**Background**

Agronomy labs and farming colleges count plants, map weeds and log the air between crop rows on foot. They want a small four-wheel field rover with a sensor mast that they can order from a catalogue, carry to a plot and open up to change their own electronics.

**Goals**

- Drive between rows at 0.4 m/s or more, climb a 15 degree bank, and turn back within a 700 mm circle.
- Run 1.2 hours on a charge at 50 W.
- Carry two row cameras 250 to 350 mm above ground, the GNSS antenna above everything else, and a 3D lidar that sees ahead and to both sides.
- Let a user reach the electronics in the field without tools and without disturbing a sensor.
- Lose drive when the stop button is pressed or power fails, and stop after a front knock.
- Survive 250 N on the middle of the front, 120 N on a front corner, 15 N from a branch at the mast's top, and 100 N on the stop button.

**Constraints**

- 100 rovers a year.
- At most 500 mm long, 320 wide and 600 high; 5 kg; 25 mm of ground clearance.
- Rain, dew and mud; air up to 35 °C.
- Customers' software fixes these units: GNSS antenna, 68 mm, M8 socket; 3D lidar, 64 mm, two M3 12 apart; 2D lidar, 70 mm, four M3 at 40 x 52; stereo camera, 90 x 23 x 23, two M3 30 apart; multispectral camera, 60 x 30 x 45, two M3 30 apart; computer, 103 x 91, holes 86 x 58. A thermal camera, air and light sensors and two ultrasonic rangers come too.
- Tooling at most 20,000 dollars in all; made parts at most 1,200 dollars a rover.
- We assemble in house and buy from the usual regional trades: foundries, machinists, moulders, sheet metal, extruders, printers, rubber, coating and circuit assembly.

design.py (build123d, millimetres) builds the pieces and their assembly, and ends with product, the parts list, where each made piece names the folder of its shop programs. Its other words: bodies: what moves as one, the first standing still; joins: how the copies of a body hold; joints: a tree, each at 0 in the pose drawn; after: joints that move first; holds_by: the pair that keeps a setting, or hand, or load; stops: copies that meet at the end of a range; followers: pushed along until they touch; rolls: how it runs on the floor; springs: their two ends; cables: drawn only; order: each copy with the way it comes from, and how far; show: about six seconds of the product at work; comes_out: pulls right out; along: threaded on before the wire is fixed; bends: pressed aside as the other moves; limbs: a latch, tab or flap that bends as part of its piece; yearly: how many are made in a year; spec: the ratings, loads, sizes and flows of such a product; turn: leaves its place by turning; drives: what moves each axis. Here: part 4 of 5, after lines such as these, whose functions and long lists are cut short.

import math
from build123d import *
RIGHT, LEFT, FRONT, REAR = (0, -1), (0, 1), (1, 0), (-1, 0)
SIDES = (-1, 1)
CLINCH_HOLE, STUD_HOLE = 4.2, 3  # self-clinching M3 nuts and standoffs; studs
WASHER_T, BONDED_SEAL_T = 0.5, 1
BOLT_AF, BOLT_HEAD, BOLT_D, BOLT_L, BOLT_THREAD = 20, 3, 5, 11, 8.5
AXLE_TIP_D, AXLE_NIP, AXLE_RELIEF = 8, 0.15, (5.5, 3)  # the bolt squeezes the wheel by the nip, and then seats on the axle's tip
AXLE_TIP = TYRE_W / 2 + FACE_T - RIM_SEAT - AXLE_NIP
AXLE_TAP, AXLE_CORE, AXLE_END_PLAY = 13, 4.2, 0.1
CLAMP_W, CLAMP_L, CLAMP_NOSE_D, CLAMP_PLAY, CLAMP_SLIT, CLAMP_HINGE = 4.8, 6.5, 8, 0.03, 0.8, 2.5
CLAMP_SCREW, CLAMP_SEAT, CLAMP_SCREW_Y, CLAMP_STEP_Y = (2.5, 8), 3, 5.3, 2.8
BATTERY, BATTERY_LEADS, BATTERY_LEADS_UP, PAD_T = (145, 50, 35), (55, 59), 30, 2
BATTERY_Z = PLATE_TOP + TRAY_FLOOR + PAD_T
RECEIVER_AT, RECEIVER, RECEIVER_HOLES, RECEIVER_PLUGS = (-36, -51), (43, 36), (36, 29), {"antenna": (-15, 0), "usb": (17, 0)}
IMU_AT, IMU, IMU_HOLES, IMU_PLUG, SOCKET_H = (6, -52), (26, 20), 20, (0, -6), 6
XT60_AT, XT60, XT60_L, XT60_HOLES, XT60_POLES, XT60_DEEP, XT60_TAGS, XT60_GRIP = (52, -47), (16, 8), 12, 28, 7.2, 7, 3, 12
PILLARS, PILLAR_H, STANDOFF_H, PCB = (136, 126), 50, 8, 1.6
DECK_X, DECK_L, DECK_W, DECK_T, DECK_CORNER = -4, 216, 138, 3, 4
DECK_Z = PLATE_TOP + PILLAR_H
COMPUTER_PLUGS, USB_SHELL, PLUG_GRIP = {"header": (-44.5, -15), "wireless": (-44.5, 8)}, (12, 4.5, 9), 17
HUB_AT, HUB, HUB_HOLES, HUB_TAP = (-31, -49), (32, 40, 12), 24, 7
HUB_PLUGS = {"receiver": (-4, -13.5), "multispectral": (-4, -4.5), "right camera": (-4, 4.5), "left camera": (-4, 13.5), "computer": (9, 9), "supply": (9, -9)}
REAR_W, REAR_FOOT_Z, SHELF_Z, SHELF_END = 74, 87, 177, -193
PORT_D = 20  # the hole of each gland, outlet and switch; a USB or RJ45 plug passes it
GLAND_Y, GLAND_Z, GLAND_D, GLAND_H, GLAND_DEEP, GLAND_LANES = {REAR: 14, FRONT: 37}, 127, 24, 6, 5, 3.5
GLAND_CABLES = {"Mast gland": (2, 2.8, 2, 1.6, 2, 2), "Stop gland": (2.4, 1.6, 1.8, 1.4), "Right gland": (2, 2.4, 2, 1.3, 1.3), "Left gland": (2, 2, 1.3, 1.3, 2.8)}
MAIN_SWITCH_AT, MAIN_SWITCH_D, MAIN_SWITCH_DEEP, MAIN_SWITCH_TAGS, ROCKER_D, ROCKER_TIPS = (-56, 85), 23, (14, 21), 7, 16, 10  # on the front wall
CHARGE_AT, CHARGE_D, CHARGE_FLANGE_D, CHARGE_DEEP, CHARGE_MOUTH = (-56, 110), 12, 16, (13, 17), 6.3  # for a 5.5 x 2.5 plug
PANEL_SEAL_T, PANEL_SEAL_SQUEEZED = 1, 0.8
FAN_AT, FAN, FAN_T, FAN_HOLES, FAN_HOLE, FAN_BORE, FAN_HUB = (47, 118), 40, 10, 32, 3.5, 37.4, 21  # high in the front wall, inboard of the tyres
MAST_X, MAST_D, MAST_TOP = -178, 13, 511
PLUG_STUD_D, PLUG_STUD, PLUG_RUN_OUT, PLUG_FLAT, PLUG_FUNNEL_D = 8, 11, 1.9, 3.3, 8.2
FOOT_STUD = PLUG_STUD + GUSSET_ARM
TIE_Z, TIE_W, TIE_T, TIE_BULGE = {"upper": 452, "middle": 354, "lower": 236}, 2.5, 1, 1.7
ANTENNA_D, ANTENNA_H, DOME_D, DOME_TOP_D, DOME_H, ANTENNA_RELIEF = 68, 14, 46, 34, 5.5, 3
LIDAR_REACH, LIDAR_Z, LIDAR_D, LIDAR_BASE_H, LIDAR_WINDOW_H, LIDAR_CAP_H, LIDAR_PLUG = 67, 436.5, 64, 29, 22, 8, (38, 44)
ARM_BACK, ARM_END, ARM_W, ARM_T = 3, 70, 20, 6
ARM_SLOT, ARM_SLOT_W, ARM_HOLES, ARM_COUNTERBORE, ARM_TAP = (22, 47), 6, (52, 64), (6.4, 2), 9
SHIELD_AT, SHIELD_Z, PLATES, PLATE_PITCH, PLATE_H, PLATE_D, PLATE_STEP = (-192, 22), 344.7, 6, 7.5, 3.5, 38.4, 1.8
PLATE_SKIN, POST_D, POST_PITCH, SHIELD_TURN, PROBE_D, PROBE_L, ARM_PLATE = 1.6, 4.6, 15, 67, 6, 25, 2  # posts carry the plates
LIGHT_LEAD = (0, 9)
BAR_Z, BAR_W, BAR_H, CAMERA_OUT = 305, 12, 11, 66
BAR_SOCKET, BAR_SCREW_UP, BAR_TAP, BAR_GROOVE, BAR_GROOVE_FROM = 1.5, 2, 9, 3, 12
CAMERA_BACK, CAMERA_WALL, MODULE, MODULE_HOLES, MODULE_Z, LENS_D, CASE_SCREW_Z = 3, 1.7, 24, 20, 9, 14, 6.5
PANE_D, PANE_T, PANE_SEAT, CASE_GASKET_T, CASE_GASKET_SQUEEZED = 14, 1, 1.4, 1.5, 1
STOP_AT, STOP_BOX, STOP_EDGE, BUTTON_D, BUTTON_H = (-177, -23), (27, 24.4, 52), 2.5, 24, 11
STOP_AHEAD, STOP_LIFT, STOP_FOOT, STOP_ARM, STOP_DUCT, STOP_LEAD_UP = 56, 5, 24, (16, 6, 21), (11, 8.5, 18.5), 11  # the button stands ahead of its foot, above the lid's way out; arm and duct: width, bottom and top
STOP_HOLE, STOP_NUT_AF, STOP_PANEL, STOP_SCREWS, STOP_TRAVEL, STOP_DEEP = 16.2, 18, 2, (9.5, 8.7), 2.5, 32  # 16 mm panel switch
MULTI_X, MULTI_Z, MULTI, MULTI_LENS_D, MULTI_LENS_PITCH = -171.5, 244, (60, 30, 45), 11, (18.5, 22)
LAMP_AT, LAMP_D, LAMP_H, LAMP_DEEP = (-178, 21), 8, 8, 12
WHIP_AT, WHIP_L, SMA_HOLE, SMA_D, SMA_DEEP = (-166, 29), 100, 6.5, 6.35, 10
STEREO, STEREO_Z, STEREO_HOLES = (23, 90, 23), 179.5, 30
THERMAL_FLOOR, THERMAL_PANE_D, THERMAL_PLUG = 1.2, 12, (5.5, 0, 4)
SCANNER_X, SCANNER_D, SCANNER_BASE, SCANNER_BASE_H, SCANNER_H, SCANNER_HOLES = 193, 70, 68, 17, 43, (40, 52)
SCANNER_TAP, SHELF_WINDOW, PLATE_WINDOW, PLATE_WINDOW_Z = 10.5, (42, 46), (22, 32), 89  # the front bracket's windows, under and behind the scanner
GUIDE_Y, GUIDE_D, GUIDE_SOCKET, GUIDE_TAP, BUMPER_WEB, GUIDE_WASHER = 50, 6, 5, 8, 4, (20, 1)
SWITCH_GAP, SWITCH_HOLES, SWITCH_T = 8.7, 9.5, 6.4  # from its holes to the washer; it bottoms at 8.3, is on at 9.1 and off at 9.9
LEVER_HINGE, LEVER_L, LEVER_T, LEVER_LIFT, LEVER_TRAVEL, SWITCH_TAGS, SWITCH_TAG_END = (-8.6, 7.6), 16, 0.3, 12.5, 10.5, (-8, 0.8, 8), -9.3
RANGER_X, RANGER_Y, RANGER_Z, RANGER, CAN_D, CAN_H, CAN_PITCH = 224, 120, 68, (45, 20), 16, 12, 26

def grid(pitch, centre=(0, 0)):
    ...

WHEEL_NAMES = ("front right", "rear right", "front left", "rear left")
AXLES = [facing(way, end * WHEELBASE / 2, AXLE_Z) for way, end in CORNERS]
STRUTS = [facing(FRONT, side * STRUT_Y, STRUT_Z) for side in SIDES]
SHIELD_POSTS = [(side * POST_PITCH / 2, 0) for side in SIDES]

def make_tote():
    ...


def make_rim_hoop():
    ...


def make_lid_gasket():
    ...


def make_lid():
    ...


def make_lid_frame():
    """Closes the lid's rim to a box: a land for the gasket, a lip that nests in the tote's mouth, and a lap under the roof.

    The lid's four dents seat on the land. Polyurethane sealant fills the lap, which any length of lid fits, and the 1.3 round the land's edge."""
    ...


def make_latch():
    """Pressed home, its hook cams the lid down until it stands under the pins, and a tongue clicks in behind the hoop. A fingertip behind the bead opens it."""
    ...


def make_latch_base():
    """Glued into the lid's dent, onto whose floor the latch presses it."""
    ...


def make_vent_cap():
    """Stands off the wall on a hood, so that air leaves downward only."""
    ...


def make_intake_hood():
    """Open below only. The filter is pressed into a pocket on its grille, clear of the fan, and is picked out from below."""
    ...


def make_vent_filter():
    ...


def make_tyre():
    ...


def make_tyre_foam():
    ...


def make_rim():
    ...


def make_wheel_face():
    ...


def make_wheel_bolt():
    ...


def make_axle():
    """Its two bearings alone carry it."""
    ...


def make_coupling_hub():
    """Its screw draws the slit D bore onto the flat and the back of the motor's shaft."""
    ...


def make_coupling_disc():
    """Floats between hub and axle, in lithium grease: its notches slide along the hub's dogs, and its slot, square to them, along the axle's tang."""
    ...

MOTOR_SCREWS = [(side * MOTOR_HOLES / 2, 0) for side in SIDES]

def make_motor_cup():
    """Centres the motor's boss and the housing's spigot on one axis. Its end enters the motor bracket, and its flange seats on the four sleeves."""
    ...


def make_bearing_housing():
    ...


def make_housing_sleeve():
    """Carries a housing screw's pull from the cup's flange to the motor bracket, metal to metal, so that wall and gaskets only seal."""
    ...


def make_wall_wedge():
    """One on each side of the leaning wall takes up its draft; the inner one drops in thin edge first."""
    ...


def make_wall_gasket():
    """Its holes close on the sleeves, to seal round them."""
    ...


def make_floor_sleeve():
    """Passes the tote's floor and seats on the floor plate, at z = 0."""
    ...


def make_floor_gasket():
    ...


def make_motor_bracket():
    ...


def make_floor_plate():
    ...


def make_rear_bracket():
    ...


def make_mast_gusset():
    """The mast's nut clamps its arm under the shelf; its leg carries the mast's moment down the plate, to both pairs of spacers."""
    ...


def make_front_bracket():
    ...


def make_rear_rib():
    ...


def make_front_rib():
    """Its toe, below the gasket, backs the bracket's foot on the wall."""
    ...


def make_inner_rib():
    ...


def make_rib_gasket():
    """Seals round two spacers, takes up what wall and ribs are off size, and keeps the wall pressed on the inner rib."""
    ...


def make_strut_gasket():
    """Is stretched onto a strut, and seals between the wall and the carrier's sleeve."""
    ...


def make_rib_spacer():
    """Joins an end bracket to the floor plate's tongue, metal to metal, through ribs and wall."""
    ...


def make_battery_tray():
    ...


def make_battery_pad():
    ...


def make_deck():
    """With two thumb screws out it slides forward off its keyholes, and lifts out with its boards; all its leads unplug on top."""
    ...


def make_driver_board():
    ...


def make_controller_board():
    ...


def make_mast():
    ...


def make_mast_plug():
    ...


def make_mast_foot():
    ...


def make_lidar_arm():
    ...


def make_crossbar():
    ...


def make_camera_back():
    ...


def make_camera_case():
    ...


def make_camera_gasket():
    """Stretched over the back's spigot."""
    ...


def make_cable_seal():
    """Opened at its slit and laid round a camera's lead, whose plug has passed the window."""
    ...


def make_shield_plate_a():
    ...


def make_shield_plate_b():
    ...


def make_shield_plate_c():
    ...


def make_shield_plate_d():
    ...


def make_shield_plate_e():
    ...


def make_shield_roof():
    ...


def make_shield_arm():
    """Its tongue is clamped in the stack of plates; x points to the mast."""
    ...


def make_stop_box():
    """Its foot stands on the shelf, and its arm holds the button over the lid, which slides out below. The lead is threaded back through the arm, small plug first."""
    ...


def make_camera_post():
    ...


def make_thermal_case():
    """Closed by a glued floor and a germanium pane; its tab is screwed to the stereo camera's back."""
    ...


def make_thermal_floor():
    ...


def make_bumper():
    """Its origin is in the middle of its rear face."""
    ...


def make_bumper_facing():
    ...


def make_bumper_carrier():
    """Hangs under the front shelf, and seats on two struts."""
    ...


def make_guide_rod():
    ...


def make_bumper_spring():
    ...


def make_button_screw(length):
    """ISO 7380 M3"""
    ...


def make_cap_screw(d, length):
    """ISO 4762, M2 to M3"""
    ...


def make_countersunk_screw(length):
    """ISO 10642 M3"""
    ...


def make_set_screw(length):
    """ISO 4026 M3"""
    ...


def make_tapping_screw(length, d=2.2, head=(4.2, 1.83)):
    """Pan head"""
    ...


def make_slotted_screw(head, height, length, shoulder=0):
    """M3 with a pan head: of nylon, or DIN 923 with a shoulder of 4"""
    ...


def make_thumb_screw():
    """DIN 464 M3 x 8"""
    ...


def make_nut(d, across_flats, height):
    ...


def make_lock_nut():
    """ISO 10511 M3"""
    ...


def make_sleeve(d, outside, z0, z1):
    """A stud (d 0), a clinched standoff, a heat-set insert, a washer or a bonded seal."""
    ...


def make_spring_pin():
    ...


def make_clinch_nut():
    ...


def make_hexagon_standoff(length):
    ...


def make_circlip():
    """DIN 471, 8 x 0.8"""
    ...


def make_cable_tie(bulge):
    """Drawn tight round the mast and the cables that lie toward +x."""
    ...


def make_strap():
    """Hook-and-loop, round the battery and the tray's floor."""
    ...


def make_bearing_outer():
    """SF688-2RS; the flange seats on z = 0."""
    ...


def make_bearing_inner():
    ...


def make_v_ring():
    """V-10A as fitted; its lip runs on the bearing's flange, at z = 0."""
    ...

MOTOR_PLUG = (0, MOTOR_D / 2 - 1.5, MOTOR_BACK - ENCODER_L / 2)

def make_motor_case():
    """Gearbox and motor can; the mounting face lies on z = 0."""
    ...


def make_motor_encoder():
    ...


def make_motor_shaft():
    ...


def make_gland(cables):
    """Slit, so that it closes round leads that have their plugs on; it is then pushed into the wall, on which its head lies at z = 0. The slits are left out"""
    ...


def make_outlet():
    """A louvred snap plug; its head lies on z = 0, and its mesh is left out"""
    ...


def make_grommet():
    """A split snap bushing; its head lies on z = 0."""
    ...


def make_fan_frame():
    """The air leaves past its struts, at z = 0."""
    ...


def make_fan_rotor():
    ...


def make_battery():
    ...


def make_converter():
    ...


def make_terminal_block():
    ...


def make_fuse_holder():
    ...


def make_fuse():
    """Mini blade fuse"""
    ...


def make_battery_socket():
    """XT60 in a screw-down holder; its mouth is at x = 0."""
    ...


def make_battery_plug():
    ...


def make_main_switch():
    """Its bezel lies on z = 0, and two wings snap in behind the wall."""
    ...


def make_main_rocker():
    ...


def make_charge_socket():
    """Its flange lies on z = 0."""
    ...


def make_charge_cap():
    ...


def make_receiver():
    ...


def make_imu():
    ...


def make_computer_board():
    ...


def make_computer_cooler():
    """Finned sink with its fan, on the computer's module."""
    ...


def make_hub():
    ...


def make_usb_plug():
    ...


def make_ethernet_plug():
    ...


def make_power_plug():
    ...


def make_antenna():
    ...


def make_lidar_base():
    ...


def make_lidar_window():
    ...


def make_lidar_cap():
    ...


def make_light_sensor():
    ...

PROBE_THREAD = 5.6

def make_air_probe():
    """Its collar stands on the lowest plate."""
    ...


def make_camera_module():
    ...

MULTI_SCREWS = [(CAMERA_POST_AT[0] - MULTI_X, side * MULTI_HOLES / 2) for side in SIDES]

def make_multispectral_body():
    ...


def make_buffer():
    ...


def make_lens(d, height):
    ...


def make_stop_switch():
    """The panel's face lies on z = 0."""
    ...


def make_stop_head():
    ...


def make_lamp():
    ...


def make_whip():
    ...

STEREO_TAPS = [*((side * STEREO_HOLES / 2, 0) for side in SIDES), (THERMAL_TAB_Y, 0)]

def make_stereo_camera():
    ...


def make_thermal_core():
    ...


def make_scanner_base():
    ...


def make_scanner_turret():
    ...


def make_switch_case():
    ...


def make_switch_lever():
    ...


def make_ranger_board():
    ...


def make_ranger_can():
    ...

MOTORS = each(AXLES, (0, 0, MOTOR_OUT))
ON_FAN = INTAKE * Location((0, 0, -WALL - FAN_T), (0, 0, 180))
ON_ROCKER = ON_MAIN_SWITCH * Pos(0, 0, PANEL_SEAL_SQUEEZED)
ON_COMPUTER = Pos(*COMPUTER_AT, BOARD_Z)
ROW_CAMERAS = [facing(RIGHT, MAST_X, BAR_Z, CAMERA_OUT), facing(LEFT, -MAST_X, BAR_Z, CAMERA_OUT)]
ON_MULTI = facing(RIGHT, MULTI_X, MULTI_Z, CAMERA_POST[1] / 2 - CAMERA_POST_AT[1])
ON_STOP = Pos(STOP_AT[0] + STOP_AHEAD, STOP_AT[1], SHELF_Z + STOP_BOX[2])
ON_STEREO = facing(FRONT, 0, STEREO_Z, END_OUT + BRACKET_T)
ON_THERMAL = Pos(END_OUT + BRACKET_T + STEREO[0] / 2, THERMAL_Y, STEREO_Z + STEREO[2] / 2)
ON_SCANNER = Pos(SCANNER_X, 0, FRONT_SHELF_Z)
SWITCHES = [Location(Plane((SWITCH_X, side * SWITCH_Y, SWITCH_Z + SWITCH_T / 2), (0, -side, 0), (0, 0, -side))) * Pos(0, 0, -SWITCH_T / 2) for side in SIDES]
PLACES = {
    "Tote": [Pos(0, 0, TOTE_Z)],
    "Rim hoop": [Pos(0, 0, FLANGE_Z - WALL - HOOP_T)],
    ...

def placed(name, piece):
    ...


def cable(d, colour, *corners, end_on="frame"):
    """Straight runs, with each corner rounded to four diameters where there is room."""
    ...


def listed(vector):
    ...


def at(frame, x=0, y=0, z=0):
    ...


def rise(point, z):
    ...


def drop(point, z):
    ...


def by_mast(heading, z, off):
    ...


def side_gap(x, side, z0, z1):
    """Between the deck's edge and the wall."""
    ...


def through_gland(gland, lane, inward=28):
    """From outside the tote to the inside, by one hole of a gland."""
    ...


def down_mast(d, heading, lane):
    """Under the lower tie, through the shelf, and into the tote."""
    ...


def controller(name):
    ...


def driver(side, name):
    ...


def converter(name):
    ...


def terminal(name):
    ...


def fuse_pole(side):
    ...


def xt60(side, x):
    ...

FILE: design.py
def main_tag(side, out=0):
    return at(ON_ROCKER, side * MAIN_SWITCH_TAGS / 2, 0, -MAIN_SWITCH_DEEP[1] - out)


def charge_tag(side, out=0):
    return at(PLACES["Charge socket"][0], side * 3, 0, -CHARGE_DEEP[1] - out)


def hub(name):
    return at(PLACES["USB hub"][0], *HUB_PLUGS[name], HUB[2])


def receiver(name):
    return at(PLACES["GNSS receiver"][0], *RECEIVER_PLUGS[name], PCB + SOCKET_H)


def computer(name):
    return at(ON_COMPUTER, *COMPUTER_PLUGS[name], PCB + SOCKET_H)


def plug(name, k=0, out=0):
    return at(PLACES[name][k], z=PLUG_GRIP + out)


def into_plug(name, k, out, z):
    """From above into a plug that lies level."""
    return [*drop(plug(name, k, out), z), plug(name, k)]


def row_camera(side):
    """From the module along the crossbar's groove, and down out of it."""
    z = BAR_Z + (BAR_GROOVE - BAR_H) / 2
    return [(MAST_X, side * (CAMERA_OUT + MODULE_Z), z), (MAST_X, side * (BAR_GROOVE_FROM + 1), z), (MAST_X + 2, side * 9, z - 24)]


def bumper_switch(side, lane, z, *via):
    tag = lambda out: at(SWITCHES[side > 0], SWITCH_TAGS[1], SWITCH_TAG_END - out, SWITCH_T / 2)
    entry = through_gland(2 + (side > 0), lane)
    return cable(2, "black", *rise(controller("left switch" if side > 0 else "right switch"), z), *via, *entry[::-1], (176, -46, 92) if side < 0 else (178, 54, 73), *drop(tag(9), 68), tag(0))


def ranger_wire(side, colour, up, lane, z, *via):
    """Two pairs serve each ranger: supply (red) and signals (green)."""
    pad = controller("left ranger" if side > 0 else "right ranger") + Vector(2 * up, 0, 0)
    pin = Vector(RANGER_X, side * (RANGER_Y - 5), RANGER_Z - 7.5 + 0.7 * up)
    way = [(178, side * (47 + up), 76), (203, side * 70, 52 + 0.8 * up), (214, side * 97, 54 + 0.8 * up), pin - Vector(6, 0, 0), pin]
    return cable(1.3, colour, *rise(pad, z), *via, *through_gland(2 + (side > 0), lane)[::-1], *way, end_on="bumper")


def motor_lead(k, side, name, gap_x, z, *via, colour="black"):
    return cable(3, colour, *rise(at(MOTORS[k], *MOTOR_PLUG), DECK_Z - 5), *via, *side_gap(gap_x, side, DECK_Z - 5, z), *drop(driver(side, name), z))


def battery_lead(k, side):
    x, up, back = BATTERY_LEADS[k], BATTERY_Z + BATTERY_LEADS_UP, xt60(side, -XT60_GRIP - 12)
    return (x, -BATTERY[1] / 2, up), (x, back.Y, up), *drop(back, up), xt60(side, -XT60_GRIP)


def lidar_lead(y):
    z = LIDAR_Z - ARM_T / 2
    return (MAST_X + LIDAR_PLUG[0], y, z), (MAST_X + 30, y, z), (MAST_X + 20, y, z - 9)


def in_mast(z, off=0):
    return by_mast(61, z, off - MAST_D / 2)


# Rails
#   14.8 V (16.8 full), 10 A: battery - XT60 - blade fuse - main switch - terminal block - converter and both drivers, each of which has a 5 A fuse
#   Charge, 16.8 V 3 A: the socket lies between fuse and main switch; the pack's own board balances its cells, and cuts off when they are too warm
#   12 V, 5 A, converter: computer (25 W), 3D lidar (7 W), and the controller, which passes it on to the fan
#   5 V, 2 A, controller's switching regulator: its module, lamp, two rangers, the 2D lidar's motor, and the hub with its three cameras and the GNSS receiver (0.95 A)
#   3.3 V, 0.3 A, controller's linear regulator: four encoders, IMU, air probe, light sensor, bumper switches
#   5 V, computer's USB: stereo and thermal cameras, 2D lidar
# Stop: the coils of the controller's holding relay and of each driver's relay reach ground through the button's two opening contacts, in series. A driver's
#   relay, in falling, cuts the bridges off and shorts its motors as a brake. The start transistor returns through the button too, so no pulse passes an open one.
#   Letting the button go starts nothing: the holding relay needs a new start pulse
# Each motor has one H-bridge, limited to 1.6 A (1 N m); its six-core lead (0.25 mm2 to the motor) carries the encoder too. The controller reads the
#   pack's voltage, scales the duty to 12 V, and slows the rover to 0.15 m/s within 1 m of anything that the rangers or lidars see. It ramps through
#   0.18 to 0.32 m/s without dwelling, since the lugs then beat near the 11.5 Hz at which mast and end wall sway together
# Battery, fuse, main switch and terminal block are joined by single cores of 1.5 mm2; drivers, converter and charge socket by PTFE cores of 1 mm2
# Every lead keeps its plugs: glands, bushings and the cameras' seals are split, and go in after their leads. The cameras' plugs pass their windows, the front
#   leads' plugs the glands' holes, and each rear lead has a small plug at one end (JST, MMCX, or the 3D lidar's own), which passes the bushings' holes.
#   The light sensor's bare cores are spliced to the air probe's. A pair or a bundle is drawn as one cable
CABLES = [
    cable(3, "red", *battery_lead(0, 1)),
    cable(3, "black", *battery_lead(1, -1)),
    cable(3, "red", xt60(1, XT60_L + XT60_TAGS), xt60(1, 26.5), (78.5, 22, 46.5), (78.5, 22, 72), *drop(fuse_pole(-1), 72)),
    cable(3, "black", xt60(-1, XT60_L + XT60_TAGS), xt60(-1, 34), (86, 31, 45), (48, 31, 45), (48, 36, 70), *drop(terminal("minus"), 70)),
    cable(3, "red", *rise(fuse_pole(1), 83), (100, 54.5, 83), main_tag(-1, 14), main_tag(-1)),
    cable(3, "red", main_tag(1), main_tag(1, 10), (104, 59, 87), (44, 59, 87), *drop(terminal("plus"), 80)),
    cable(2, "red", charge_tag(-1), charge_tag(-1, 8), main_tag(-1) + Vector(0, 0, 14), main_tag(-1) + Vector(0.8, 0, 2.3)),
    cable(2, "black", charge_tag(1), charge_tag(1, 7), (112, -40, 100), (108, -28, 82), (108, 64, 82), (44, 69, 82), *drop(terminal("charger"), 74)),
    cable(3.4, "red", *rise(terminal("converter"), 72), *drop(converter("input"), 72)),
    cable(3.4, "red", *rise(terminal("left driver"), 83), (-28, 50, 83), *side_gap(-51, 1, 83, 128), *drop(driver(1, "supply"), 128)),
    cable(3.4, "red", *rise(terminal("right driver"), 79), (5, 31, 79), (-78, 31, 79), (-78, -50, 79), *side_gap(-84, -1, 79, 134), *drop(driver(-1, "supply"), 134)),
    cable(2.6, "black", *rise(converter("computer"), plug("Power plug").Z), plug("Power plug", 0, 12) - Vector(14, 0, 0), plug("Power plug", 0, 12), plug("Power plug")),
    cable(2.4, "red", *rise(converter("controller"), 70), *side_gap(-42, 1, 70, 130), *drop(controller("supply"), 130)),
    cable(2.4, "red", *rise(at(ON_STOP, 3.5, 0, -STOP_DEEP), SHELF_Z + STOP_LEAD_UP), (*STOP_AT, SHELF_Z + STOP_LEAD_UP), (*STOP_AT, SHELF_Z - 24), *through_gland(1, 0), *drop(controller("stop"), 132)),
    cable(1.2, "red", *rise(at(ON_STOP, 3.5, -2.5, -STOP_DEEP), ON_STOP.position.Z - STOP_DEEP - 5), *drop(at(ON_STOP, -3.5, -2.5, -STOP_DEEP), ON_STOP.position.Z - STOP_DEEP - 5)),
    motor_lead(0, -1, "motor b", -54, 126, (70, -36, DECK_Z - 6), (44, -75, DECK_Z - 6), colour="red"),
    motor_lead(1, -1, "motor a", -110, 126),
    motor_lead(2, 1, "motor a", -57, 134, (-46, 14, DECK_Z - 5)),
    motor_lead(3, 1, "motor b", -110, 126),
    cable(2.6, "grey", *rise(driver(1, "control"), 122), (-104, 44, 122), (-116, 27, 122), *drop(controller("left driver"), 122)),
    cable(2.6, "grey", *rise(driver(-1, "control"), 122), *drop(controller("right driver"), 122)),
    cable(2, "grey", *rise(controller("host"), 126), (-60, -12, 126), *drop(computer("header"), 126)),
    cable(2, "blue", *rise(at(PLACES["IMU"][0], *IMU_PLUG, PCB + SOCKET_H), 70), (52, -79, 74), (52, -81, 120), (-120, -80, 120), (-120, -66, 146), *drop(controller("imu"), 146)),
    cable(1.4, "red", at(ON_FAN, 0, 1 - FAN / 2, 0), at(ON_FAN, 0, 1 - FAN / 2, -24), (80, 48, 137), *drop(controller("fan"), 136)),
    cable(3.2, "black", *rise(receiver("usb"), 72), *side_gap(-19, -1, 72, 126), *drop(hub("receiver"), 126)),
    cable(2, "red", *rise(controller("hub"), 122), *drop(hub("supply"), 122)),
    cable(2.4, "black", *rise(hub("computer"), 134), (-14, 20, 134), (-10, 53, 126), (2, 64, plug("USB plug").Z + 6), plug("USB plug", 0, 10.5), plug("USB plug", 0)),
    # down the mast
    cable(2.8, "black", *lidar_lead(-1.4), (MAST_X + 6, -9, 402), by_mast(250, 376, 1.4), by_mast(247, TIE_Z["middle"] - 3, 1.4), (MAST_X + 2, -9.5, 334), (MAST_X + 8.8, -9.2, 314),
          (MAST_X + 9.5, -9, 296), (MAST_X + 11, -3, 268), *down_mast(2.8, 5, 1), (-60, 10, 150), *into_plug("Ethernet plug", 0, 11, 150)),
    cable(2, "black", *lidar_lead(1.6), (MAST_X + 7, 6, 404), by_mast(95, 390, 2.2), by_mast(150, 378, 1.8), by_mast(175, 368, 1), by_mast(175, TIE_Z["middle"] - 4, 1), by_mast(172, 314, 3.2),
          by_mast(170, 296, 3.2), by_mast(125, 268, 2.4), *down_mast(2, 85, 2), (-80, 50, 142), *side_gap(-64, 1, 142, 70), *drop(converter("lidar"), 70)),
    cable(2, "black", *row_camera(-1), by_mast(-35, 262, 1.4), *down_mast(2, -20, 0), (-70, -10, 144), *drop(hub("right camera"), 144)),
    cable(2, "black", *row_camera(1), *down_mast(2, 35, 4), (-66, 0, 140), *drop(hub("left camera"), 140)),
    cable(2, "black", at(ON_MULTI, 6, 17, 0), at(ON_MULTI, 6, 17, -14), by_mast(-48, 250, 3), *down_mast(2, -38, 5), (-76, -20, 140), *drop(hub("multispectral"), 140)),
    cable(1.6, "white", *rise(at(PLACES["Air probe"][0], z=-PROBE_THREAD), SHIELD_Z - 4.5), by_mast(136, 324, 5.5), by_mast(136, 296, 5.5), by_mast(95, 268, 2), *down_mast(1.6, 60, 3), *drop(controller("air"), 132)),
    cable(1.2, "white", *rise(at(PLACES["Light sensor"][0], *LIGHT_LEAD), SHIELD_Z - 6.6), *drop(at(PLACES["Air probe"][0], z=-PROBE_THREAD), SHIELD_Z - 6.6)),
    cable(1.8, "black", in_mast(MAST_TOP + PLUG_STUD + 2), in_mast(MAST_TOP - 30), in_mast(450, 3.25), in_mast(345, 3.25), in_mast(300), in_mast(SHELF_Z - FOOT_STUD - 10), *through_gland(1, 2),
          (-84, -44, 144), *side_gap(-62, -1, 144, 72), *drop(receiver("antenna"), 72)),
    cable(1.4, "black", *rise(Vector(*WHIP_AT, SHELF_Z - SMA_DEEP), SHELF_Z - 16), (-176, 22, 152), (-176, -4, 140), *through_gland(1, 3), (-70, 2, 134), *drop(computer("wireless"), 130)),
    cable(1.6, "black", *rise(Vector(*LAMP_AT, SHELF_Z - LAMP_DEEP), SHELF_Z - 20), (-176, -2, 134), *through_gland(1, 1), *drop(controller("lamp"), 128)),
    # from the front
    cable(2.8, "black", at(ON_STEREO, GLAND_Y[FRONT], -STEREO[2] / 2, STEREO[0] / 2), (168, GLAND_Y[FRONT], 150), (168, 49, 82), *through_gland(3, 4), (80, 36, 144), *into_plug("USB plug", 3, 10.5, 144)),
    cable(2, "black", at(ON_THERMAL, *THERMAL_PLUG), at(ON_THERMAL, THERMAL_PLUG[0], 78, THERMAL_PLUG[2]), (172, 52, 150), (168, 54, 80), *through_gland(3, 0), (70, 62, 141), *into_plug("USB plug", 1, 10.5, 141)),
    cable(2.4, "black", at(ON_SCANNER, -22, -SCANNER_BASE / 2, 8), at(ON_SCANNER, -22, -SCANNER_BASE / 2 - 10, 8), (166, -42, 106), *through_gland(2, 1), (101, -5, 118), (100, 53, plug("USB plug", 2).Z),
          plug("USB plug", 2, 10.5), plug("USB plug", 2)),
    cable(2, "black", at(ON_SCANNER, -16, -SCANNER_BASE / 2, 8), at(ON_SCANNER, -16, -SCANNER_BASE / 2 - 8, 8), (168, -38, 104), *through_gland(2, 2), (90, -34, 142), *drop(controller("scanner"), 142)),
    bumper_switch(-1, 0, 154, (85, -44, 154)),
    bumper_switch(1, 1, 154, (85, 30, 154)),
    ranger_wire(-1, "green", 1, 4, 148, (88, -38, 148)),
    ranger_wire(-1, "red", -1, 3, 150, (88, -35, 150)),
    ranger_wire(1, "green", 1, 3, 146, (88, 26, 146)),
    ranger_wire(1, "red", -1, 2, 148, (88, 24, 148)),
]

if __name__ == "__main__":
    assembly = Compound(children=[
        *placed("Tote", make_tote()),  # Tote
        *placed("Rim hoop", make_rim_hoop()),  # Rim hoop
        *placed("Lid", make_lid()),  # Lid
        *placed("Lid frame", make_lid_frame()),  # Lid frame
        *placed("Lid gasket", make_lid_gasket()),  # Lid gasket
        *placed("Latch", make_latch()),  # Latch
        *placed("Latch base", make_latch_base()),  # Latch base
        *placed("Latch pin", make_spring_pin()),  # Latch pin
        *placed("Vent cap", make_vent_cap()),  # Vent cap
        *placed("Vent washer", make_sleeve(2.7, 6, 0, WASHER_T)),  # Vent washer
        *placed("Vent screw", make_tapping_screw(4.5)),  # Vent screw
        *placed("Outlet", make_outlet()),  # Outlet
        *placed("Intake hood", make_intake_hood()),  # Intake hood
        *placed("Vent filter", make_vent_filter()),  # Vent filter
        *placed("Fan frame", make_fan_frame()),  # Fan frame
        *placed("Fan rotor", make_fan_rotor()),  # Fan rotor
        *placed("Fan screw", make_tapping_screw(19, 2.9, (5.6, 2.4))),  # Fan screw
        *placed("Main switch", make_main_switch()),  # Main switch
        *placed("Main rocker", make_main_rocker()),  # Main rocker
        *placed("Switch seal", make_sleeve(PORT_D - 0.2, MAIN_SWITCH_D, 0, PANEL_SEAL_T)),  # Switch seal
        *placed("Charge socket", make_charge_socket()),  # Charge socket
        *placed("Charge seal", make_sleeve(CHARGE_D, CHARGE_FLANGE_D, 0, PANEL_SEAL_T)),  # Charge seal
        *placed("Charge nut", make_nut(CHARGE_D, 14, 2.5)),  # Charge nut
        *placed("Charge cap", make_charge_cap()),  # Charge cap
        *placed("Mast gland", make_gland(GLAND_CABLES["Mast gland"])),  # Mast gland
        *placed("Stop gland", make_gland(GLAND_CABLES["Stop gland"])),  # Stop gland
        *placed("Right gland", make_gland(GLAND_CABLES["Right gland"])),  # Right gland
        *placed("Left gland", make_gland(GLAND_CABLES["Left gland"])),  # Left gland
        *placed("Grommet", make_grommet()),  # Grommet
        *placed("Tyre", make_tyre()),  # Tyre
        *placed("Tyre foam", make_tyre_foam()),  # Tyre foam
        *placed("Rim", make_rim()),  # Rim
        *placed("Rim insert", make_sleeve(2.5, 3.5, -5, 0)),  # Rim insert
        *placed("Wheel face", make_wheel_face()),  # Wheel face
        *placed("Face screw", make_cap_screw(2.5, 6)),  # Face screw
        *placed("Wheel bolt", make_wheel_bolt()),  # Wheel bolt
        *placed("Axle", make_axle()),  # Axle
        *placed("V-ring", make_v_ring()),  # V-ring
        *placed("Circlip", make_circlip()),  # Circlip
        *placed("Coupling hub", make_coupling_hub()),  # Coupling hub
        *placed("Coupling screw", make_cap_screw(*CLAMP_SCREW)),  # Coupling screw
        *placed("Coupling disc", make_coupling_disc()),  # Coupling disc
        *placed("Bearing outer ring", make_bearing_outer()),  # Bearing outer ring
        *placed("Bearing inner ring", make_bearing_inner()),  # Bearing inner ring
        *placed("Bearing housing", make_bearing_housing()),  # Bearing housing
        *placed("Housing seal", make_sleeve(3.6, 7.5, 0, BONDED_SEAL_T)),  # Housing seal
        *placed("Housing screw", make_button_screw(30)),  # Housing screw
        *placed("Housing sleeve", make_housing_sleeve()),  # Housing sleeve
        *placed("Wall wedge", make_wall_wedge()),  # Wall wedge
        *placed("Wall gasket", make_wall_gasket()),  # Wall gasket
        *placed("Motor bracket", make_motor_bracket()),  # Motor bracket
        *placed("Housing nut", make_clinch_nut()),  # Housing nut
        *placed("Foot nut", make_clinch_nut()),  # Foot nut
        *placed("Floor sleeve", make_floor_sleeve()),  # Floor sleeve
        *placed("Floor gasket", make_floor_gasket()),  # Floor gasket
        *placed("Floor seal", make_sleeve(3.6, 7.5, 0, BONDED_SEAL_T)),  # Floor seal
        *placed("Floor screw", make_button_screw(14)),  # Floor screw
        *placed("Motor case", make_motor_case()),  # Motor case
        *placed("Motor encoder", make_motor_encoder()),  # Motor encoder
        *placed("Motor shaft", make_motor_shaft()),  # Motor shaft
        *placed("Motor cup", make_motor_cup()),  # Motor cup
        *placed("Motor screw", make_button_screw(6)),  # Motor screw
        *placed("Floor plate", make_floor_plate()),  # Floor plate
        *placed("Floor stud", make_sleeve(0, STUD_HOLE, 0, 10)),  # Floor stud
        *placed("Floor standoff", make_sleeve(3, CLINCH_HOLE, 0, STANDOFF_H)),  # Floor standoff
        *placed("Floor nut", make_lock_nut()),  # Floor nut
        *placed("Inner rib", make_inner_rib()),  # Inner rib
        *placed("Rear rib", make_rear_rib()),  # Rear rib
        *placed("Front rib", make_front_rib()),  # Front rib
        *placed("Rib gasket", make_rib_gasket()),  # Rib gasket
        *placed("Rib spacer", make_rib_spacer()),  # Rib spacer
        *placed("Rib screw", make_button_screw(8)),  # Rib screw
        *placed("Strut gasket", make_strut_gasket()),  # Strut gasket
        *placed("Strut screw", make_button_screw(8)),  # Strut screw
        *placed("Bracket stud", make_sleeve(0, STUD_HOLE, 0, 10)),  # Bracket stud
        *placed("Rear bracket", make_rear_bracket()),  # Rear bracket
        *placed("Mast gusset", make_mast_gusset()),  # Mast gusset
        *placed("Gusset screw", make_button_screw(8)),  # Gusset screw
        *placed("Front bracket", make_front_bracket()),  # Front bracket
        *placed("Battery tray", make_battery_tray()),  # Battery tray
        *placed("Battery pad", make_battery_pad()),  # Battery pad
        *placed("Battery", make_battery()),  # Battery
        *placed("Battery strap", make_strap()),  # Battery strap
        *placed("Converter", make_converter()),  # Converter
        *placed("Terminal block", make_terminal_block()),  # Terminal block
        *placed("Fuse holder", make_fuse_holder()),  # Fuse holder
        *placed("Fuse", make_fuse()),  # Fuse
        *placed("GNSS receiver", make_receiver()),  # GNSS receiver
        *placed("IMU", make_imu()),  # IMU
        *placed("Module screw", make_button_screw(6)),  # Module screw
        *placed("Pillar", make_hexagon_standoff(PILLAR_H)),  # Pillar
        *placed("Pillar screw", make_thumb_screw()),  # Pillar screw
        *placed("Keyhole screw", make_slotted_screw(7, 1.8, 4.5, DECK_T + 0.1)),  # Keyhole screw
        *placed("Deck", make_deck()),  # Deck
        *placed("Deck standoff", make_hexagon_standoff(STANDOFF_H)),  # Deck standoff
        *placed("Standoff screw", make_slotted_screw(6, 1.8, 6)),  # Standoff screw
        *placed("Board screw", make_slotted_screw(6, 1.8, 6)),  # Board screw
        *placed("Driver board", make_driver_board()),  # Driver board
        *placed("Controller board", make_controller_board()),  # Controller board
        *placed("Computer board", make_computer_board()),  # Computer board
        *placed("Computer cooler", make_computer_cooler()),  # Computer cooler
        *placed("USB hub", make_hub()),  # USB hub
        *placed("Hub screw", make_slotted_screw(6, 1.8, 8)),  # Hub screw
        *placed("USB plug", make_usb_plug()),  # USB plug
        *placed("Ethernet plug", make_ethernet_plug()),  # Ethernet plug
        *placed("Power plug", make_power_plug()),  # Power plug
        *placed("Battery socket", make_battery_socket()),  # Battery socket
        *placed("Battery plug", make_battery_plug()),  # Battery plug
        *placed("Mast", make_mast()),  # Mast
        *placed("Mast plug", make_mast_plug()),  # Mast plug
        *placed("Mast foot", make_mast_foot()),  # Mast foot
        *placed("Mast nut", make_nut(PLUG_STUD_D, 13, 6.8)),  # Mast nut
        *placed("Mast screw", make_button_screw(20)),  # Mast screw
        *placed("Mast tie", make_cable_tie(0)),  # Mast tie
        *placed("Cable tie", make_cable_tie(TIE_BULGE)),  # Cable tie
        *placed("GNSS antenna", make_antenna()),  # GNSS antenna
        *placed("Lidar arm", make_lidar_arm()),  # Lidar arm
        *placed("Lidar base", make_lidar_base()),  # Lidar base
        *placed("Lidar window", make_lidar_window()),  # Lidar window
        *placed("Lidar cap", make_lidar_cap()),  # Lidar cap
        *placed("Lidar screw", make_button_screw(8)),  # Lidar screw
        *placed("Shield plate A", make_shield_plate_a()),  # Shield plate A
        *placed("Shield plate B", make_shield_plate_b()),  # Shield plate B
        *placed("Shield plate C", make_shield_plate_c()),  # Shield plate C
        *placed("Shield plate D", make_shield_plate_d()),  # Shield plate D
        *placed("Shield plate E", make_shield_plate_e()),  # Shield plate E
        *placed("Shield roof", make_shield_roof()),  # Shield roof
        *placed("Shield arm", make_shield_arm()),  # Shield arm
        *placed("Shield insert", make_sleeve(3, 4, -5, 0)),  # Shield insert
        *placed("Shield screw", make_cap_screw(2.5, 50)),  # Shield screw
        *placed("Air probe", make_air_probe()),  # Air probe
        *placed("Probe nut", make_nut(PROBE_D, 10, 3.2)),  # Probe nut
        *placed("Light sensor", make_light_sensor()),  # Light sensor
        *placed("Crossbar", make_crossbar()),  # Crossbar
        *placed("Crossbar screw", make_set_screw(4)),  # Crossbar screw
        *placed("Camera back", make_camera_back()),  # Camera back
        *placed("Camera case", make_camera_case()),  # Camera case
        *placed("Camera module", make_camera_module()),  # Camera module
        *placed("Camera pane", make_sleeve(0, PANE_D, 0, PANE_T)),  # Camera pane
        *placed("Camera gasket", make_camera_gasket()),  # Camera gasket
        *placed("Cable seal", make_cable_seal()),  # Cable seal
        *placed("Back washer", make_sleeve(3.2, 7, 0, WASHER_T)),  # Back washer
        *placed("Back screw", make_button_screw(10)),  # Back screw
        *placed("Camera screw", make_tapping_screw(6.5)),  # Camera screw
        *placed("Case screw", make_tapping_screw(6.5)),  # Case screw
        *placed("Camera post", make_camera_post()),  # Camera post
        *placed("Post screw", make_button_screw(8)),  # Post screw
        *placed("Multispectral body", make_multispectral_body()),  # Multispectral body
        *placed("Multispectral lens", make_lens(MULTI_LENS_D, 1.5)),  # Multispectral lens
        *placed("Multispectral screw", make_button_screw(12)),  # Multispectral screw
        *placed("Stop box", make_stop_box()),  # Stop box
        *placed("Stop switch", make_stop_switch()),  # Stop switch
        *placed("Stop head", make_stop_head()),  # Stop head
        *placed("Stop nut", make_nut(16, STOP_NUT_AF, 4)),  # Stop nut
        *placed("Stop screw", make_tapping_screw(9.5)),  # Stop screw
        *placed("Status lamp", make_lamp()),  # Status lamp
        *placed("Lamp nut", make_nut(LAMP_D, 10, 2)),  # Lamp nut
        *placed("Wireless antenna", make_whip()),  # Wireless antenna
        *placed("Antenna nut", make_nut(SMA_D, 8, 2)),  # Antenna nut
        *placed("Stereo camera", make_stereo_camera()),  # Stereo camera
        *placed("Stereo lens", make_lens(10, 0.8)),  # Stereo lens
        *placed("Stereo screw", make_countersunk_screw(6)),  # Stereo screw
        *placed("Thermal case", make_thermal_case()),  # Thermal case
        *placed("Thermal core", make_thermal_core()),  # Thermal core
        *placed("Thermal pane", make_sleeve(0, THERMAL_PANE_D, 0, PANE_T)),  # Thermal pane
        *placed("Thermal floor", make_thermal_floor()),  # Thermal floor
        *placed("Thermal screw", make_button_screw(6)),  # Thermal screw
        *placed("Scanner base", make_scanner_base()),  # Scanner base

        *placed("Scanner turret", make_scanner_turret()),  # Scanner turret
        *placed("Scanner screw", make_button_screw(16)),  # Scanner screw
        *placed("Bumper carrier", make_bumper_carrier()),  # Bumper carrier
        *placed("Bumper", make_bumper()),  # Bumper
        *placed("Bumper facing", make_bumper_facing()),  # Bumper facing
        *placed("Guide rod", make_guide_rod()),  # Guide rod
        *placed("Guide screw", make_button_screw(10)),  # Guide screw
        *placed("Guide washer", make_sleeve(3.2, GUIDE_WASHER[0], 0, GUIDE_WASHER[1])),  # Guide washer
        *placed("Washer screw", make_button_screw(8)),  # Washer screw
        *placed("Bumper buffer", make_buffer()),  # Bumper buffer
        *placed("Bumper spring", make_bumper_spring()),  # Bumper spring
        *placed("Switch case", make_switch_case()),  # Switch case
        *placed("Switch lever", make_switch_lever()),  # Switch lever
        *placed("Switch screw", make_tapping_screw(13)),  # Switch screw
        *placed("Ranger board", make_ranger_board()),  # Ranger board
        *placed("Ranger can", make_ranger_can()),  # Ranger can
        *placed("Ranger screw", make_tapping_screw(9.5)),  # Ranger screw
    ])


def copies(name, *which):
    return [f"{name}-{k + 1}" for k in which or range(len(PLACES[name]))]


def share(k, parts, *names):
    """The copies that belong to the k-th of so many like units."""
    return [copy for name in names for each_has in [len(PLACES[name]) // parts] for copy in copies(name)[k * each_has:(k + 1) * each_has]]


def frame_of(copy):
    name, number = copy.rsplit("-", 1)
    return PLACES[name][int(number) - 1]


def put(names, way, travel):
    return [{"put": names, "from": listed(way), "travel": travel}]


def fit(names, travel, sense=1):
    """Each comes along its own z; those that come the same way go in together."""
    ways = {}
    for copy in names:
        ways.setdefault(tuple(listed(frame_of(copy).z_axis.direction * sense)), []).append(copy)
    return [step for way, together in ways.items() for step in put(together, way, travel)]


def fit_all(name, travel, sense=1):
    return fit(copies(name), travel, sense)


def led(names, *moves):
    return [{"put": names, "path": [listed(move) for move in moves]}]


def group(name, first, *steps):
    return [{"group": name, "steps": [{"put": [first]}, *(step for some in steps for step in some)]}]


def joined(name, to, how):
    """Every copy, with the copy of the other piece that it belongs to."""
    return [[copy, other, how] for k, other in enumerate(copies(to)) for copy in share(k, len(PLACES[to]), name)]


def thread(male, d, pitch, start, end):
    return {"male": male, "d": d, "pitch": pitch, "from": list(start), "to": list(end)}


def tapped(points, z0, z1, d=3, pitch=0.5):
    return [thread(False, d, pitch, (x, y, z0), (x, y, z1)) for x, y in points]


def m3_shank(length):
    return [thread(True, 3, 0.5, (0, 0, 0), (0, 0, -length))]


def made(name, material, finish, **more):
    return {name: {"folder": name.lower().replace(" ", "_"), "material": material, "finish": finish, **more}}


def bought(name, unit, material, finish, grams, **more):
    return {name: {"bought": unit, "material": material, "finish": finish, "grams": grams, **more}}


AXIS = [(0, 0)]
UP, DOWN, AHEAD, BACK = Vector(0, 0, 1), Vector(0, 0, -1), Vector(1, 0, 0), Vector(-1, 0, 0)
ALUMINIUM, SHEET_ALUMINIUM, STAINLESS = "aluminium 6061-T6", "aluminium 5052-H32", "stainless steel 303"
GEAR_MOTOR = "planetary gear motor 25 mm, 12 V, 120:1, 81 rpm, 0.6 N m, with Hall encoder"
BEARING = "stainless flanged ball bearing SF688-2RS 8 x 16 x 5"
FAN_UNIT = "axial fan 40 x 40 x 10, 12 V, 11 m3/h"
MAIN_SWITCH_UNIT = "sealed round rocker switch, hole 20, on-off, 16 A 24 V DC, IP65"
COMPUTER_UNIT = "GPU computer kit 103 x 91, 12 V 25 W, with heat sink and fan"
LIDAR_UNIT = "3D lidar 64 mm, 12 V 7 W, Ethernet"
MULTI_UNIT = "five-band multispectral camera, USB 5 V 2 W"
STOP_UNIT = "emergency stop button 16 mm, 24 mm head, twist release, 2 NC, 30 V DC 5 A"
STEREO_UNIT = "stereo depth camera 90 x 23 x 23, USB 5 V 2 W"
SCANNER_UNIT = "2D lidar 70 mm with turret motor, 5 V 2 W, 10 Hz, 12 m"
SWITCH_UNIT = "sealed lever microswitch 20 x 10, IP67, 3 A"
RANGER_UNIT = "ultrasonic range sensor module 45 x 20, 5 V 15 mA"
# Steel screws and plain nuts in metal go in with medium thread locker, which also seals the axle's bore and the housing's face on its cup; it is not
# drawn, simplified. None comes near the polycarbonate deck: its screws are of nylon, or turned by hand, and go in dry
STANDARD = {
    "ISO7380 M3x6": ["Motor screw", "Module screw", "Thermal screw"],
    "ISO7380 M3x8": ["Lidar screw", "Post screw", "Washer screw", "Gusset screw", "Rib screw", "Strut screw"],
    "ISO7380 M3x10": ["Back screw", "Guide screw"],
    "ISO7380 M3x12": ["Multispectral screw"],
    "ISO7380 M3x14": ["Floor screw"],
    "ISO7380 M3x16": ["Scanner screw"],
    "ISO7380 M3x20": ["Mast screw"],
    "ISO7380 M3x30": ["Housing screw"],
    "ISO4762 M2.5x6": ["Face screw"],
    "ISO4762 M2.5x8": ["Coupling screw"],
    "ISO4762 M2.5x50": ["Shield screw"],
    "ISO10642 M3x6": ["Stereo screw"],
    "ISO4026 M3x4": ["Crossbar screw"],
    "TAPPING 2.2x4.5": ["Vent screw"],
    "TAPPING 2.2x6.5": ["Camera screw", "Case screw"],
    "TAPPING 2.2x9.5": ["Stop screw", "Ranger screw"],
    "TAPPING 2.2x13": ["Switch screw"],
    "TAPPING 2.9x19": ["Fan screw"],
    "ISO7089 M2.5": ["Vent washer"],
    "ISO10511 M3": ["Floor nut"],
    "ISO4035 M6": ["Probe nut"],
    "ISO4032 M8": ["Mast nut"],
    "CLINCH M3": ["Housing nut", "Foot nut"],
    "STUD M3x10": ["Floor stud", "Bracket stud"],
    "STANDOFF M3x8": ["Floor standoff"],
    "NYLON M3": ["Back washer"],  # it seals under the head
    "INSERT M2.5x5": ["Rim insert"],
    "INSERT M3x5": ["Shield insert"],
}
SHIELD_PLATES = [name for name in PLACES if name.startswith(("Shield plate", "Shield roof"))]
PIECES = [
    *(made(name, "PP", "#2b221d smoked translucent plastic") for name in ("Tote", "Rim hoop")),
    made("Lid", "ASA", "#bdbab6 plastic"),
    made("Lid frame", "PA12", "#bdbab6 plastic"),
    *(made(name, "foam", "black rubber") for name in ("Lid gasket", "Camera gasket", "Wall gasket", "Floor gasket", "Rib gasket", "Strut gasket")),  # closed-cell EPDM
    *(made(name, "PA12", "#3f9be0 plastic") for name in ("Latch", "Latch base")),
    *(made(name, "PA12", "#c9c9c9 plastic") for name in ("Vent cap", "Intake hood")),
    made("Vent filter", "foam", "black rubber"),  # open cells, which pass the air; the other foams are closed
    made("Tyre", "rubber NR", "black rubber"),
    made("Tyre foam", "foam", "grey rubber"),
    made("Rim", "PA6", "#ecc91c plastic"),
    made("Wheel face", "PA12", "#ecc91c plastic"),
    made("Wheel bolt", "aluminium 7075-T6", "aluminium", threads=[thread(True, BOLT_D, 0.8, (0, 0, BOLT_THREAD - BOLT_L), (0, 0, -BOLT_L))]),
    made("Axle", STAINLESS, "stainless steel", threads=tapped(AXIS, AXLE_TIP - AXLE_RELIEF[1], AXLE_TIP - AXLE_TAP, BOLT_D, 0.8)),
    made("Coupling hub", ALUMINIUM, "dark grey anodised", threads=[thread(False, CLAMP_SCREW[0], 0.45, *((x, CLAMP_SCREW_Y, -CLAMP_W / 2) for x in (-CLAMP_SLIT / 2, CLAMP_SEAT - CLAMP_SCREW[1] - 1)))]),
    made("Coupling disc", "phosphor bronze", "bronze"),
    *(made(name, ALUMINIUM, "aluminium") for name in ("Bearing housing", "Motor cup", "Housing sleeve", "Floor sleeve", "Rib spacer", "Mast gusset")),
    made("Wall wedge", "PA12", "black plastic"),
    made("Cable seal", "rubber EPDM", "black rubber"),
    *(made(name, SHEET_ALUMINIUM, "aluminium") for name in ("Motor bracket", "Floor plate", "Rear bracket", "Front bracket")),
    *(made(name, "PA12", "black plastic") for name in ("Inner rib", "Rear rib", "Front rib", "Battery tray", "Shield arm", "Bumper", "Bumper carrier")),
    *(made(name, "PA12", "black paint") for name in ("Camera back", "Camera case", "Thermal case", "Thermal floor")),
    made("Battery pad", "foam", "black rubber"),
    made("Deck", "PC", "clear"),
    made("Driver board", "FR4", "green plastic"),
    made("Controller board", "FR4", "green plastic"),
    made("Mast", ALUMINIUM, "polished aluminium"),
    *(made(name, "aluminium 7075-T6", "aluminium") for name in ("Mast plug", "Mast foot")),
    *(made(name, ALUMINIUM, "#1c1c1e anodised") for name in ("Lidar arm", "Crossbar", "Camera post")),
    *(made(name, "PA12", "white plastic") for name in SHIELD_PLATES),
    made("Stop box", "PA12", "#e3cf2c plastic"),
    made("Bumper facing", "rubber EPDM", "black rubber"),
    made("Guide rod", STAINLESS, "stainless steel"),
    made("Bumper spring", "stainless steel 304", "stainless steel"),
    *({name: {"bought": size, **({} if size.startswith(("INSERT", "NYLON")) else {"finish": "zinc steel"})}} for size, names in STANDARD.items() for name in names),
    bought("Motor case", GEAR_MOTOR, "steel", "zinc steel", 100, threads=tapped(MOTOR_SCREWS, 0, -6)),
    bought("Motor encoder", GEAR_MOTOR, "ABS", "black plastic", 7),
    bought("Motor shaft", GEAR_MOTOR, "steel", "steel", 1.7),
    bought("Bearing outer ring", BEARING, "bearing steel", "steel", 3),
    bought("Bearing inner ring", BEARING, "bearing steel", "steel", 1.4),
    bought("V-ring", "V-ring seal V-10A, NBR", "rubber NBR", "black rubber", 0.5),
    *(bought(name, "bonded seal M3, 3.6 x 7.5 x 1, nitrile", "steel", "zinc steel", 0.2) for name in ("Housing seal", "Floor seal")),
    bought("Switch seal", "sealing washer 19.8 x 23 x 1, EPDM", "rubber EPDM", "black rubber", 0.1),
    bought("Charge seal", "sealing washer M12, 12 x 16 x 1, EPDM", "rubber EPDM", "black rubber", 0.1),
    bought("Camera pane", "glass window 14 x 1, coated", "glass", "clear", 0.4),
    bought("Thermal pane", "germanium window 12 x 1, coated for 8 to 14 um", "glass", "#2a2a30 plastic", 0.6),
    bought("Bumper buffer", "buffer of microcellular polyurethane 12 x 18, 90 N at 8 mm", "foam", "black rubber", 1),
    bought("Guide washer", "penny washer M3, 20 x 1, stainless", "stainless steel 304", "stainless steel", 2.4),
    bought("Latch pin", "coiled spring pin ISO 8751 2 x 12, light duty, stainless", "stainless spring steel 301", "stainless steel", 0.12, flexible=True),
    bought("Circlip", "shaft circlip DIN 471 8 x 0.8, groove 7.6 x 0.9", "spring steel", "blackened steel", 0.2, flexible=True),
    *(bought(name, f"split cable entry grommet for a 20 mm hole, 2 mm wall, IP65, for cables of {', '.join(map(str, cables))}", "rubber EPDM", "black rubber", 3) for name, cables in GLAND_CABLES.items()),
    bought("Grommet", "split nylon snap bushing for a 10 mm hole, bore 7, 3 mm panel", "pa66", "black plastic", 0.4, flexible=True),
    bought("Outlet", "louvred nylon vent plug with mesh, for a 20 mm hole", "pa66", "black plastic", 0.6, flexible=True),
    *(bought(name, "cable tie 2.5 x 100, nylon, 80 N", "pa66", "black plastic", 0.2, flexible=True) for name in ("Mast tie", "Cable tie")),
    bought("Fan frame", FAN_UNIT, "pbt", "black plastic", 8.5),
    bought("Fan rotor", FAN_UNIT, "pbt", "dark grey plastic", 6),
    bought("Main switch", MAIN_SWITCH_UNIT, "pa66", "black plastic", 4.1),
    bought("Main rocker", MAIN_SWITCH_UNIT, "pa66", "black plastic", 1.6),
    bought("Charge socket", "sealed DC panel socket for a 5.5 x 2.5 plug, M12 x 1, 24 V 5 A", "pa66", "black plastic", 3, threads=[thread(True, CHARGE_D, 1, (0, 0, 0), (0, 0, -9))]),
    bought("Charge nut", "panel nut M12 x 1", "brass", "nickel", 1.2, threads=tapped(AXIS, 0, 2.5, CHARGE_D, 1)),
    bought("Charge cap", "dust cap for a DC barrel socket, with a pull tab", "rubber silicone", "black rubber", 0.7),
    bought("Battery", "lithium polymer pack 4S 14.8 V 5 Ah, with protection and balancing board and thermistor", "lithium polymer", "#24489c plastic", 500),
    bought("Battery strap", "hook-and-loop strap 20 x 250", "fabric", "red fabric", 4, flexible=True),
    bought("Battery socket", "XT60 socket in a screw-down holder, 30 A", "pa66", "yellow plastic", 6),
    bought("Battery plug", "XT60 plug, 30 A", "pa66", "yellow plastic", 4),
    bought("Fuse holder", "mini blade fuse holder, 32 V 30 A", "pa66", "black plastic", 8),
    bought("Fuse", "mini blade fuse 10 A", "pa66", "red plastic", 0.6),
    bought("Terminal block", "two-pole distribution terminal block, 32 A", "pa66", "grey plastic", 20),
    bought("Converter", "buck converter module, 13 to 20 V in, 12 V 5 A out", "aluminium", "aluminium", 45),
    bought("GNSS receiver", "RTK GNSS receiver module, USB 5 V 0.7 W", "FR4", "red plastic", 12),
    bought("IMU", "nine-axis IMU module, I2C 3.3 V", "FR4", "blue plastic", 3),
    bought("Pillar", "aluminium pillar M3 x 50, tapped at both ends", "aluminium", "aluminium", 3.3, threads=tapped(AXIS, 0, 8) + tapped(AXIS, PILLAR_H, PILLAR_H - 8)),
    bought("Deck standoff", "aluminium standoff M3 x 8, tapped through", "aluminium", "aluminium", 0.45, threads=tapped(AXIS, 0, STANDOFF_H)),
    bought("Pillar screw", "knurled thumb screw M3 x 8, with collar, head 12 x 7.5", "steel", "zinc steel", 3.6, threads=m3_shank(8)),
    bought("Keyhole screw", "shoulder screw DIN 923 M3, shoulder 4 x 3", "steel", "zinc steel", 1, threads=m3_shank(4.5)),
    *(bought(name, f"nylon pan head screw ISO 1580 M3 x {length}", "pa66", "white plastic", 0.1, threads=m3_shank(length)) for name, length in (("Standoff screw", 6), ("Board screw", 6), ("Hub screw", 8))),
    bought("Computer board", COMPUTER_UNIT, "FR4", "dark green plastic", 105),
    bought("Computer cooler", COMPUTER_UNIT, "aluminium", "#1c1c1e anodised", 70),
    bought("USB hub", "self-powered four-port USB hub with JST GH sockets, 5 V 2 A in", "ABS", "dark grey plastic", 16, threads=tapped([(side * HUB_HOLES / 2, 0) for side in SIDES], 0, HUB_TAP)),
    bought("USB plug", "USB-A plug, moulded on its lead", "PVC", "black plastic", 4),
    bought("Ethernet plug", "RJ45 plug, moulded on its lead", "PVC", "black plastic", 3),
    bought("Power plug", "DC solder plug 5.5 x 2.5 with hood", "PVC", "black plastic", 3),
    bought("GNSS antenna", "multi-band GNSS antenna 68 mm, M8 socket in a metal base", "ASA", "white plastic", 75, threads=tapped(AXIS, ANTENNA_RELIEF, PLUG_STUD + 2, PLUG_STUD_D, 1.25)),
    bought("Lidar base", LIDAR_UNIT, "aluminium", "#c4c4c4 paint", 160, threads=tapped([(x - LIDAR_REACH, 0) for x in ARM_HOLES], 0, 6)),
    bought("Lidar window", LIDAR_UNIT, "PC", "#17141a plastic", 65),
    bought("Lidar cap", LIDAR_UNIT, "aluminium", "#c4c4c4 paint", 25),
    bought("Air probe", "air temperature and humidity probe M6, I2C 3.3 V", "pa66", "white plastic", 2, threads=[thread(True, PROBE_D, 1, (0, 0, 0), (0, 0, -PROBE_THREAD))]),
    bought("Light sensor", "light sensor 22 mm with diffuser, I2C 3.3 V", "acetal", "white plastic", 8, threads=tapped(SHIELD_POSTS, 0, 7, 2.5, 0.45)),
    bought("Camera module", "camera module 24 x 24 with lens, USB 5 V 0.8 W", "FR4", "black plastic", 9),
    bought("Multispectral body", MULTI_UNIT, "aluminium", "#c4c4c4 paint", 110, threads=tapped(MULTI_SCREWS, 0, 8)),
    bought("Multispectral lens", MULTI_UNIT, "glass", "black plastic", 1),
    bought("Stop switch", STOP_UNIT, "pa66", "#d8261c plastic", 12, threads=[thread(True, 16, 1, (0, 0, 0), (0, 0, -10))]),
    bought("Stop head", STOP_UNIT, "pa66", "#d8261c plastic", 3),
    bought("Stop nut", "panel nut M16 x 1", "pa66", "black plastic", 0.6, threads=tapped(AXIS, 0, 4, 16, 1)),
    bought("Status lamp", "panel indicator lamp 8 mm, LED, 5 V DC 20 mA, green", "PC", "#9dffb8 plastic", 2, threads=[thread(True, LAMP_D, 0.75, (0, 0, 0), (0, 0, -8))]),
    bought("Lamp nut", "panel nut M8 x 0.75", "brass", "nickel", 0.6, threads=tapped(AXIS, 0, 2, LAMP_D, 0.75)),
    bought("Wireless antenna", "whip antenna 2.4 GHz on an SMA bulkhead", "TPE", "black plastic", 10, threads=[thread(True, SMA_D, 0.706, (0, 0, 0), (0, 0, -8))]),
    bought("Antenna nut", "SMA bulkhead nut 1/4-36", "brass", "gold", 0.4, threads=tapped(AXIS, 0, 2, SMA_D, 0.706)),
    bought("Stereo camera", STEREO_UNIT, "aluminium", "black paint", 70, threads=tapped(STEREO_TAPS, 0, 5)),
    bought("Stereo lens", STEREO_UNIT, "glass", "#14141c plastic", 0.5),
    bought("Thermal core", "thermal camera core 19 mm, USB 5 V 0.5 W", "aluminium", "dark grey paint", 10),
    bought("Scanner base", SCANNER_UNIT, "ABS", "dark grey plastic", 95, threads=tapped(grid(SCANNER_HOLES), 0, SCANNER_TAP)),
    bought("Scanner turret", SCANNER_UNIT, "ABS", "#6f6c69 plastic", 60),
    bought("Switch case", SWITCH_UNIT, "pbt", "black plastic", 1.6),
    bought("Switch lever", SWITCH_UNIT, "stainless steel 301", "stainless steel", 0.15),
    bought("Ranger board", RANGER_UNIT, "FR4", "#1d4aa8 plastic", 4.5),
    bought("Ranger can", RANGER_UNIT, "aluminium", "aluminium", 2),
]
WHEEL_PIECES = ("Tyre", "Tyre foam", "Rim", "Rim insert", "Wheel face", "Face screw", "Wheel bolt", "Axle", "V-ring", "Circlip", "Coupling hub", "Coupling screw", "Coupling disc", "Bearing inner ring", "Motor shaft")
BUMPER_PIECES = ("Bumper", "Bumper facing", "Guide rod", "Guide screw", "Guide washer", "Washer screw", "Ranger board", "Ranger can", "Ranger screw")
LID_PIECES = ("Lid", "Lid frame", "Lid gasket", "Latch base", "Latch pin")
WHEEL_JOINTS = [f"{name} wheel" for name in WHEEL_NAMES]
LATCH_JOINTS = [f"{name} latch" for name in WHEEL_NAMES]
SNAP_JOINTS = [f"{name} tongue" for name in WHEEL_NAMES]
LEVER_JOINTS = ["right switch lever", "left switch lever"]
BRACKET_SPACERS, STRUT_SPACERS = [copies("Rib spacer", *range(4 * k, 4 * k + 4)) for k in range(2)], copies("Rib spacer")[-len(STRUTS):]


def floor_steps(*which):
    return [step for name, travel in (("Floor gasket", 5), ("Floor sleeve", 8), ("Floor seal", 5), ("Floor screw", 16)) for step in fit(copies(name, *which), travel)]


def bracket_steps(k, end, way):
    """An end bracket takes its studs, spacers, ribs and gaskets."""
    of = lambda name: share(k, 2, name)
    return [*fit(of("Bracket stud"), 12, -1), *fit(BRACKET_SPACERS[k], 10), *put(copies(f"{end} rib"), -way, 35), *put(of("Rib gasket"), -way, 25)]


def drive_steps(k):
    """The bracket and its wedge go in from above; motor, cup and axle are one cartridge, built on the bench, which goes in from outside.

    The coupling's hub is pushed on flush with the shaft's end, and drawn tight through the cup's hole. The disc is laid on its dogs, and the axle is turned
    until its tang drops into the slot; wedge and gaskets then slide on over the motor, and the sleeves are pushed through them onto the cup's flange."""
    of = lambda *names: share(k, 4, *names)
    out = AXLES[k].z_axis.direction
    outer, inner = zip(of("Bearing outer ring"), of("Bearing inner ring"))
    rings = of("Wall gasket")[::-1]
    return [
        *group(f"bracket {k + 1}", *of("Motor bracket"), fit(of("Housing nut"), 5), fit(of("Foot nut"), 5)),
        *put([f"@bracket {k + 1}"], UP, 130),
        *floor_steps(2 * k, 2 * k + 1),
        *put(of("Wall wedge")[:1], UP, 110),
        *group(f"hub {k + 1}", *of("Axle"), put(of("V-ring"), -out, 45)),
        *group(f"bearings {k + 1}", *of("Bearing housing"), put(list(outer), out, 8), put(list(inner), -out, 8), put([f"@hub {k + 1}"], out, 45), put(of("Circlip"), -out, 14)),
        *group(f"clamp {k + 1}", *of("Coupling hub"), fit(of("Coupling screw"), 10)),
        *group(f"drive {k + 1}", *of("Motor cup"), put(of("Motor case", "Motor encoder", "Motor shaft"), -out, 20), fit(of("Motor screw"), 25),
               put([f"@clamp {k + 1}"], out, 20), put(of("Coupling disc"), out, 15), put([f"@bearings {k + 1}"], out, 20),
               *(put([ring], -out, 95) for ring in rings[:2] + of("Wall wedge")[1:] + rings[2:]), put(of("Housing sleeve"), -out, 20)),
        *put([f"@drive {k + 1}"], out, 95),
        *fit(of("Housing seal"), 5), *fit(of("Housing screw"), 32),
    ]


def wheel_steps(k):
    of = lambda *names: share(k, 4, *names)
    out = AXLES[k].z_axis.direction
    return [
        *group(f"rim {k + 1}", *of("Rim"), fit(of("Rim insert"), 8)),
        *group(f"wheel {k + 1}", *of("Tyre"), *(put([foam], out, 50) for foam in of("Tyre foam")), put([f"@rim {k + 1}"], -out, 50), put(of("Wheel face"), out, 10), fit(of("Face screw"), 10)),
        *put([f"@wheel {k + 1}"], out, 40),
        *fit(of("Wheel bolt"), 20),
    ]


def camera_steps(k):
    of = lambda *names: share(k, 2, *names)
    out = ROW_CAMERAS[k].z_axis.direction
    return [*fit(of("Camera back"), 10), *fit(copies("Cable seal", k), 10), *fit(of("Back washer"), 10), *fit(of("Back screw"), 20), *fit(of("Camera gasket"), 10), *fit(of("Camera module"), 10),
            *fit(of("Camera screw"), 25), *put([f"@case {k + 1}"], out, 30), *fit(of("Case screw"), 10)]


ORDER = [
    {"put": ["Tote-1"]},
    *fit_all("Rim hoop", 110, -1),
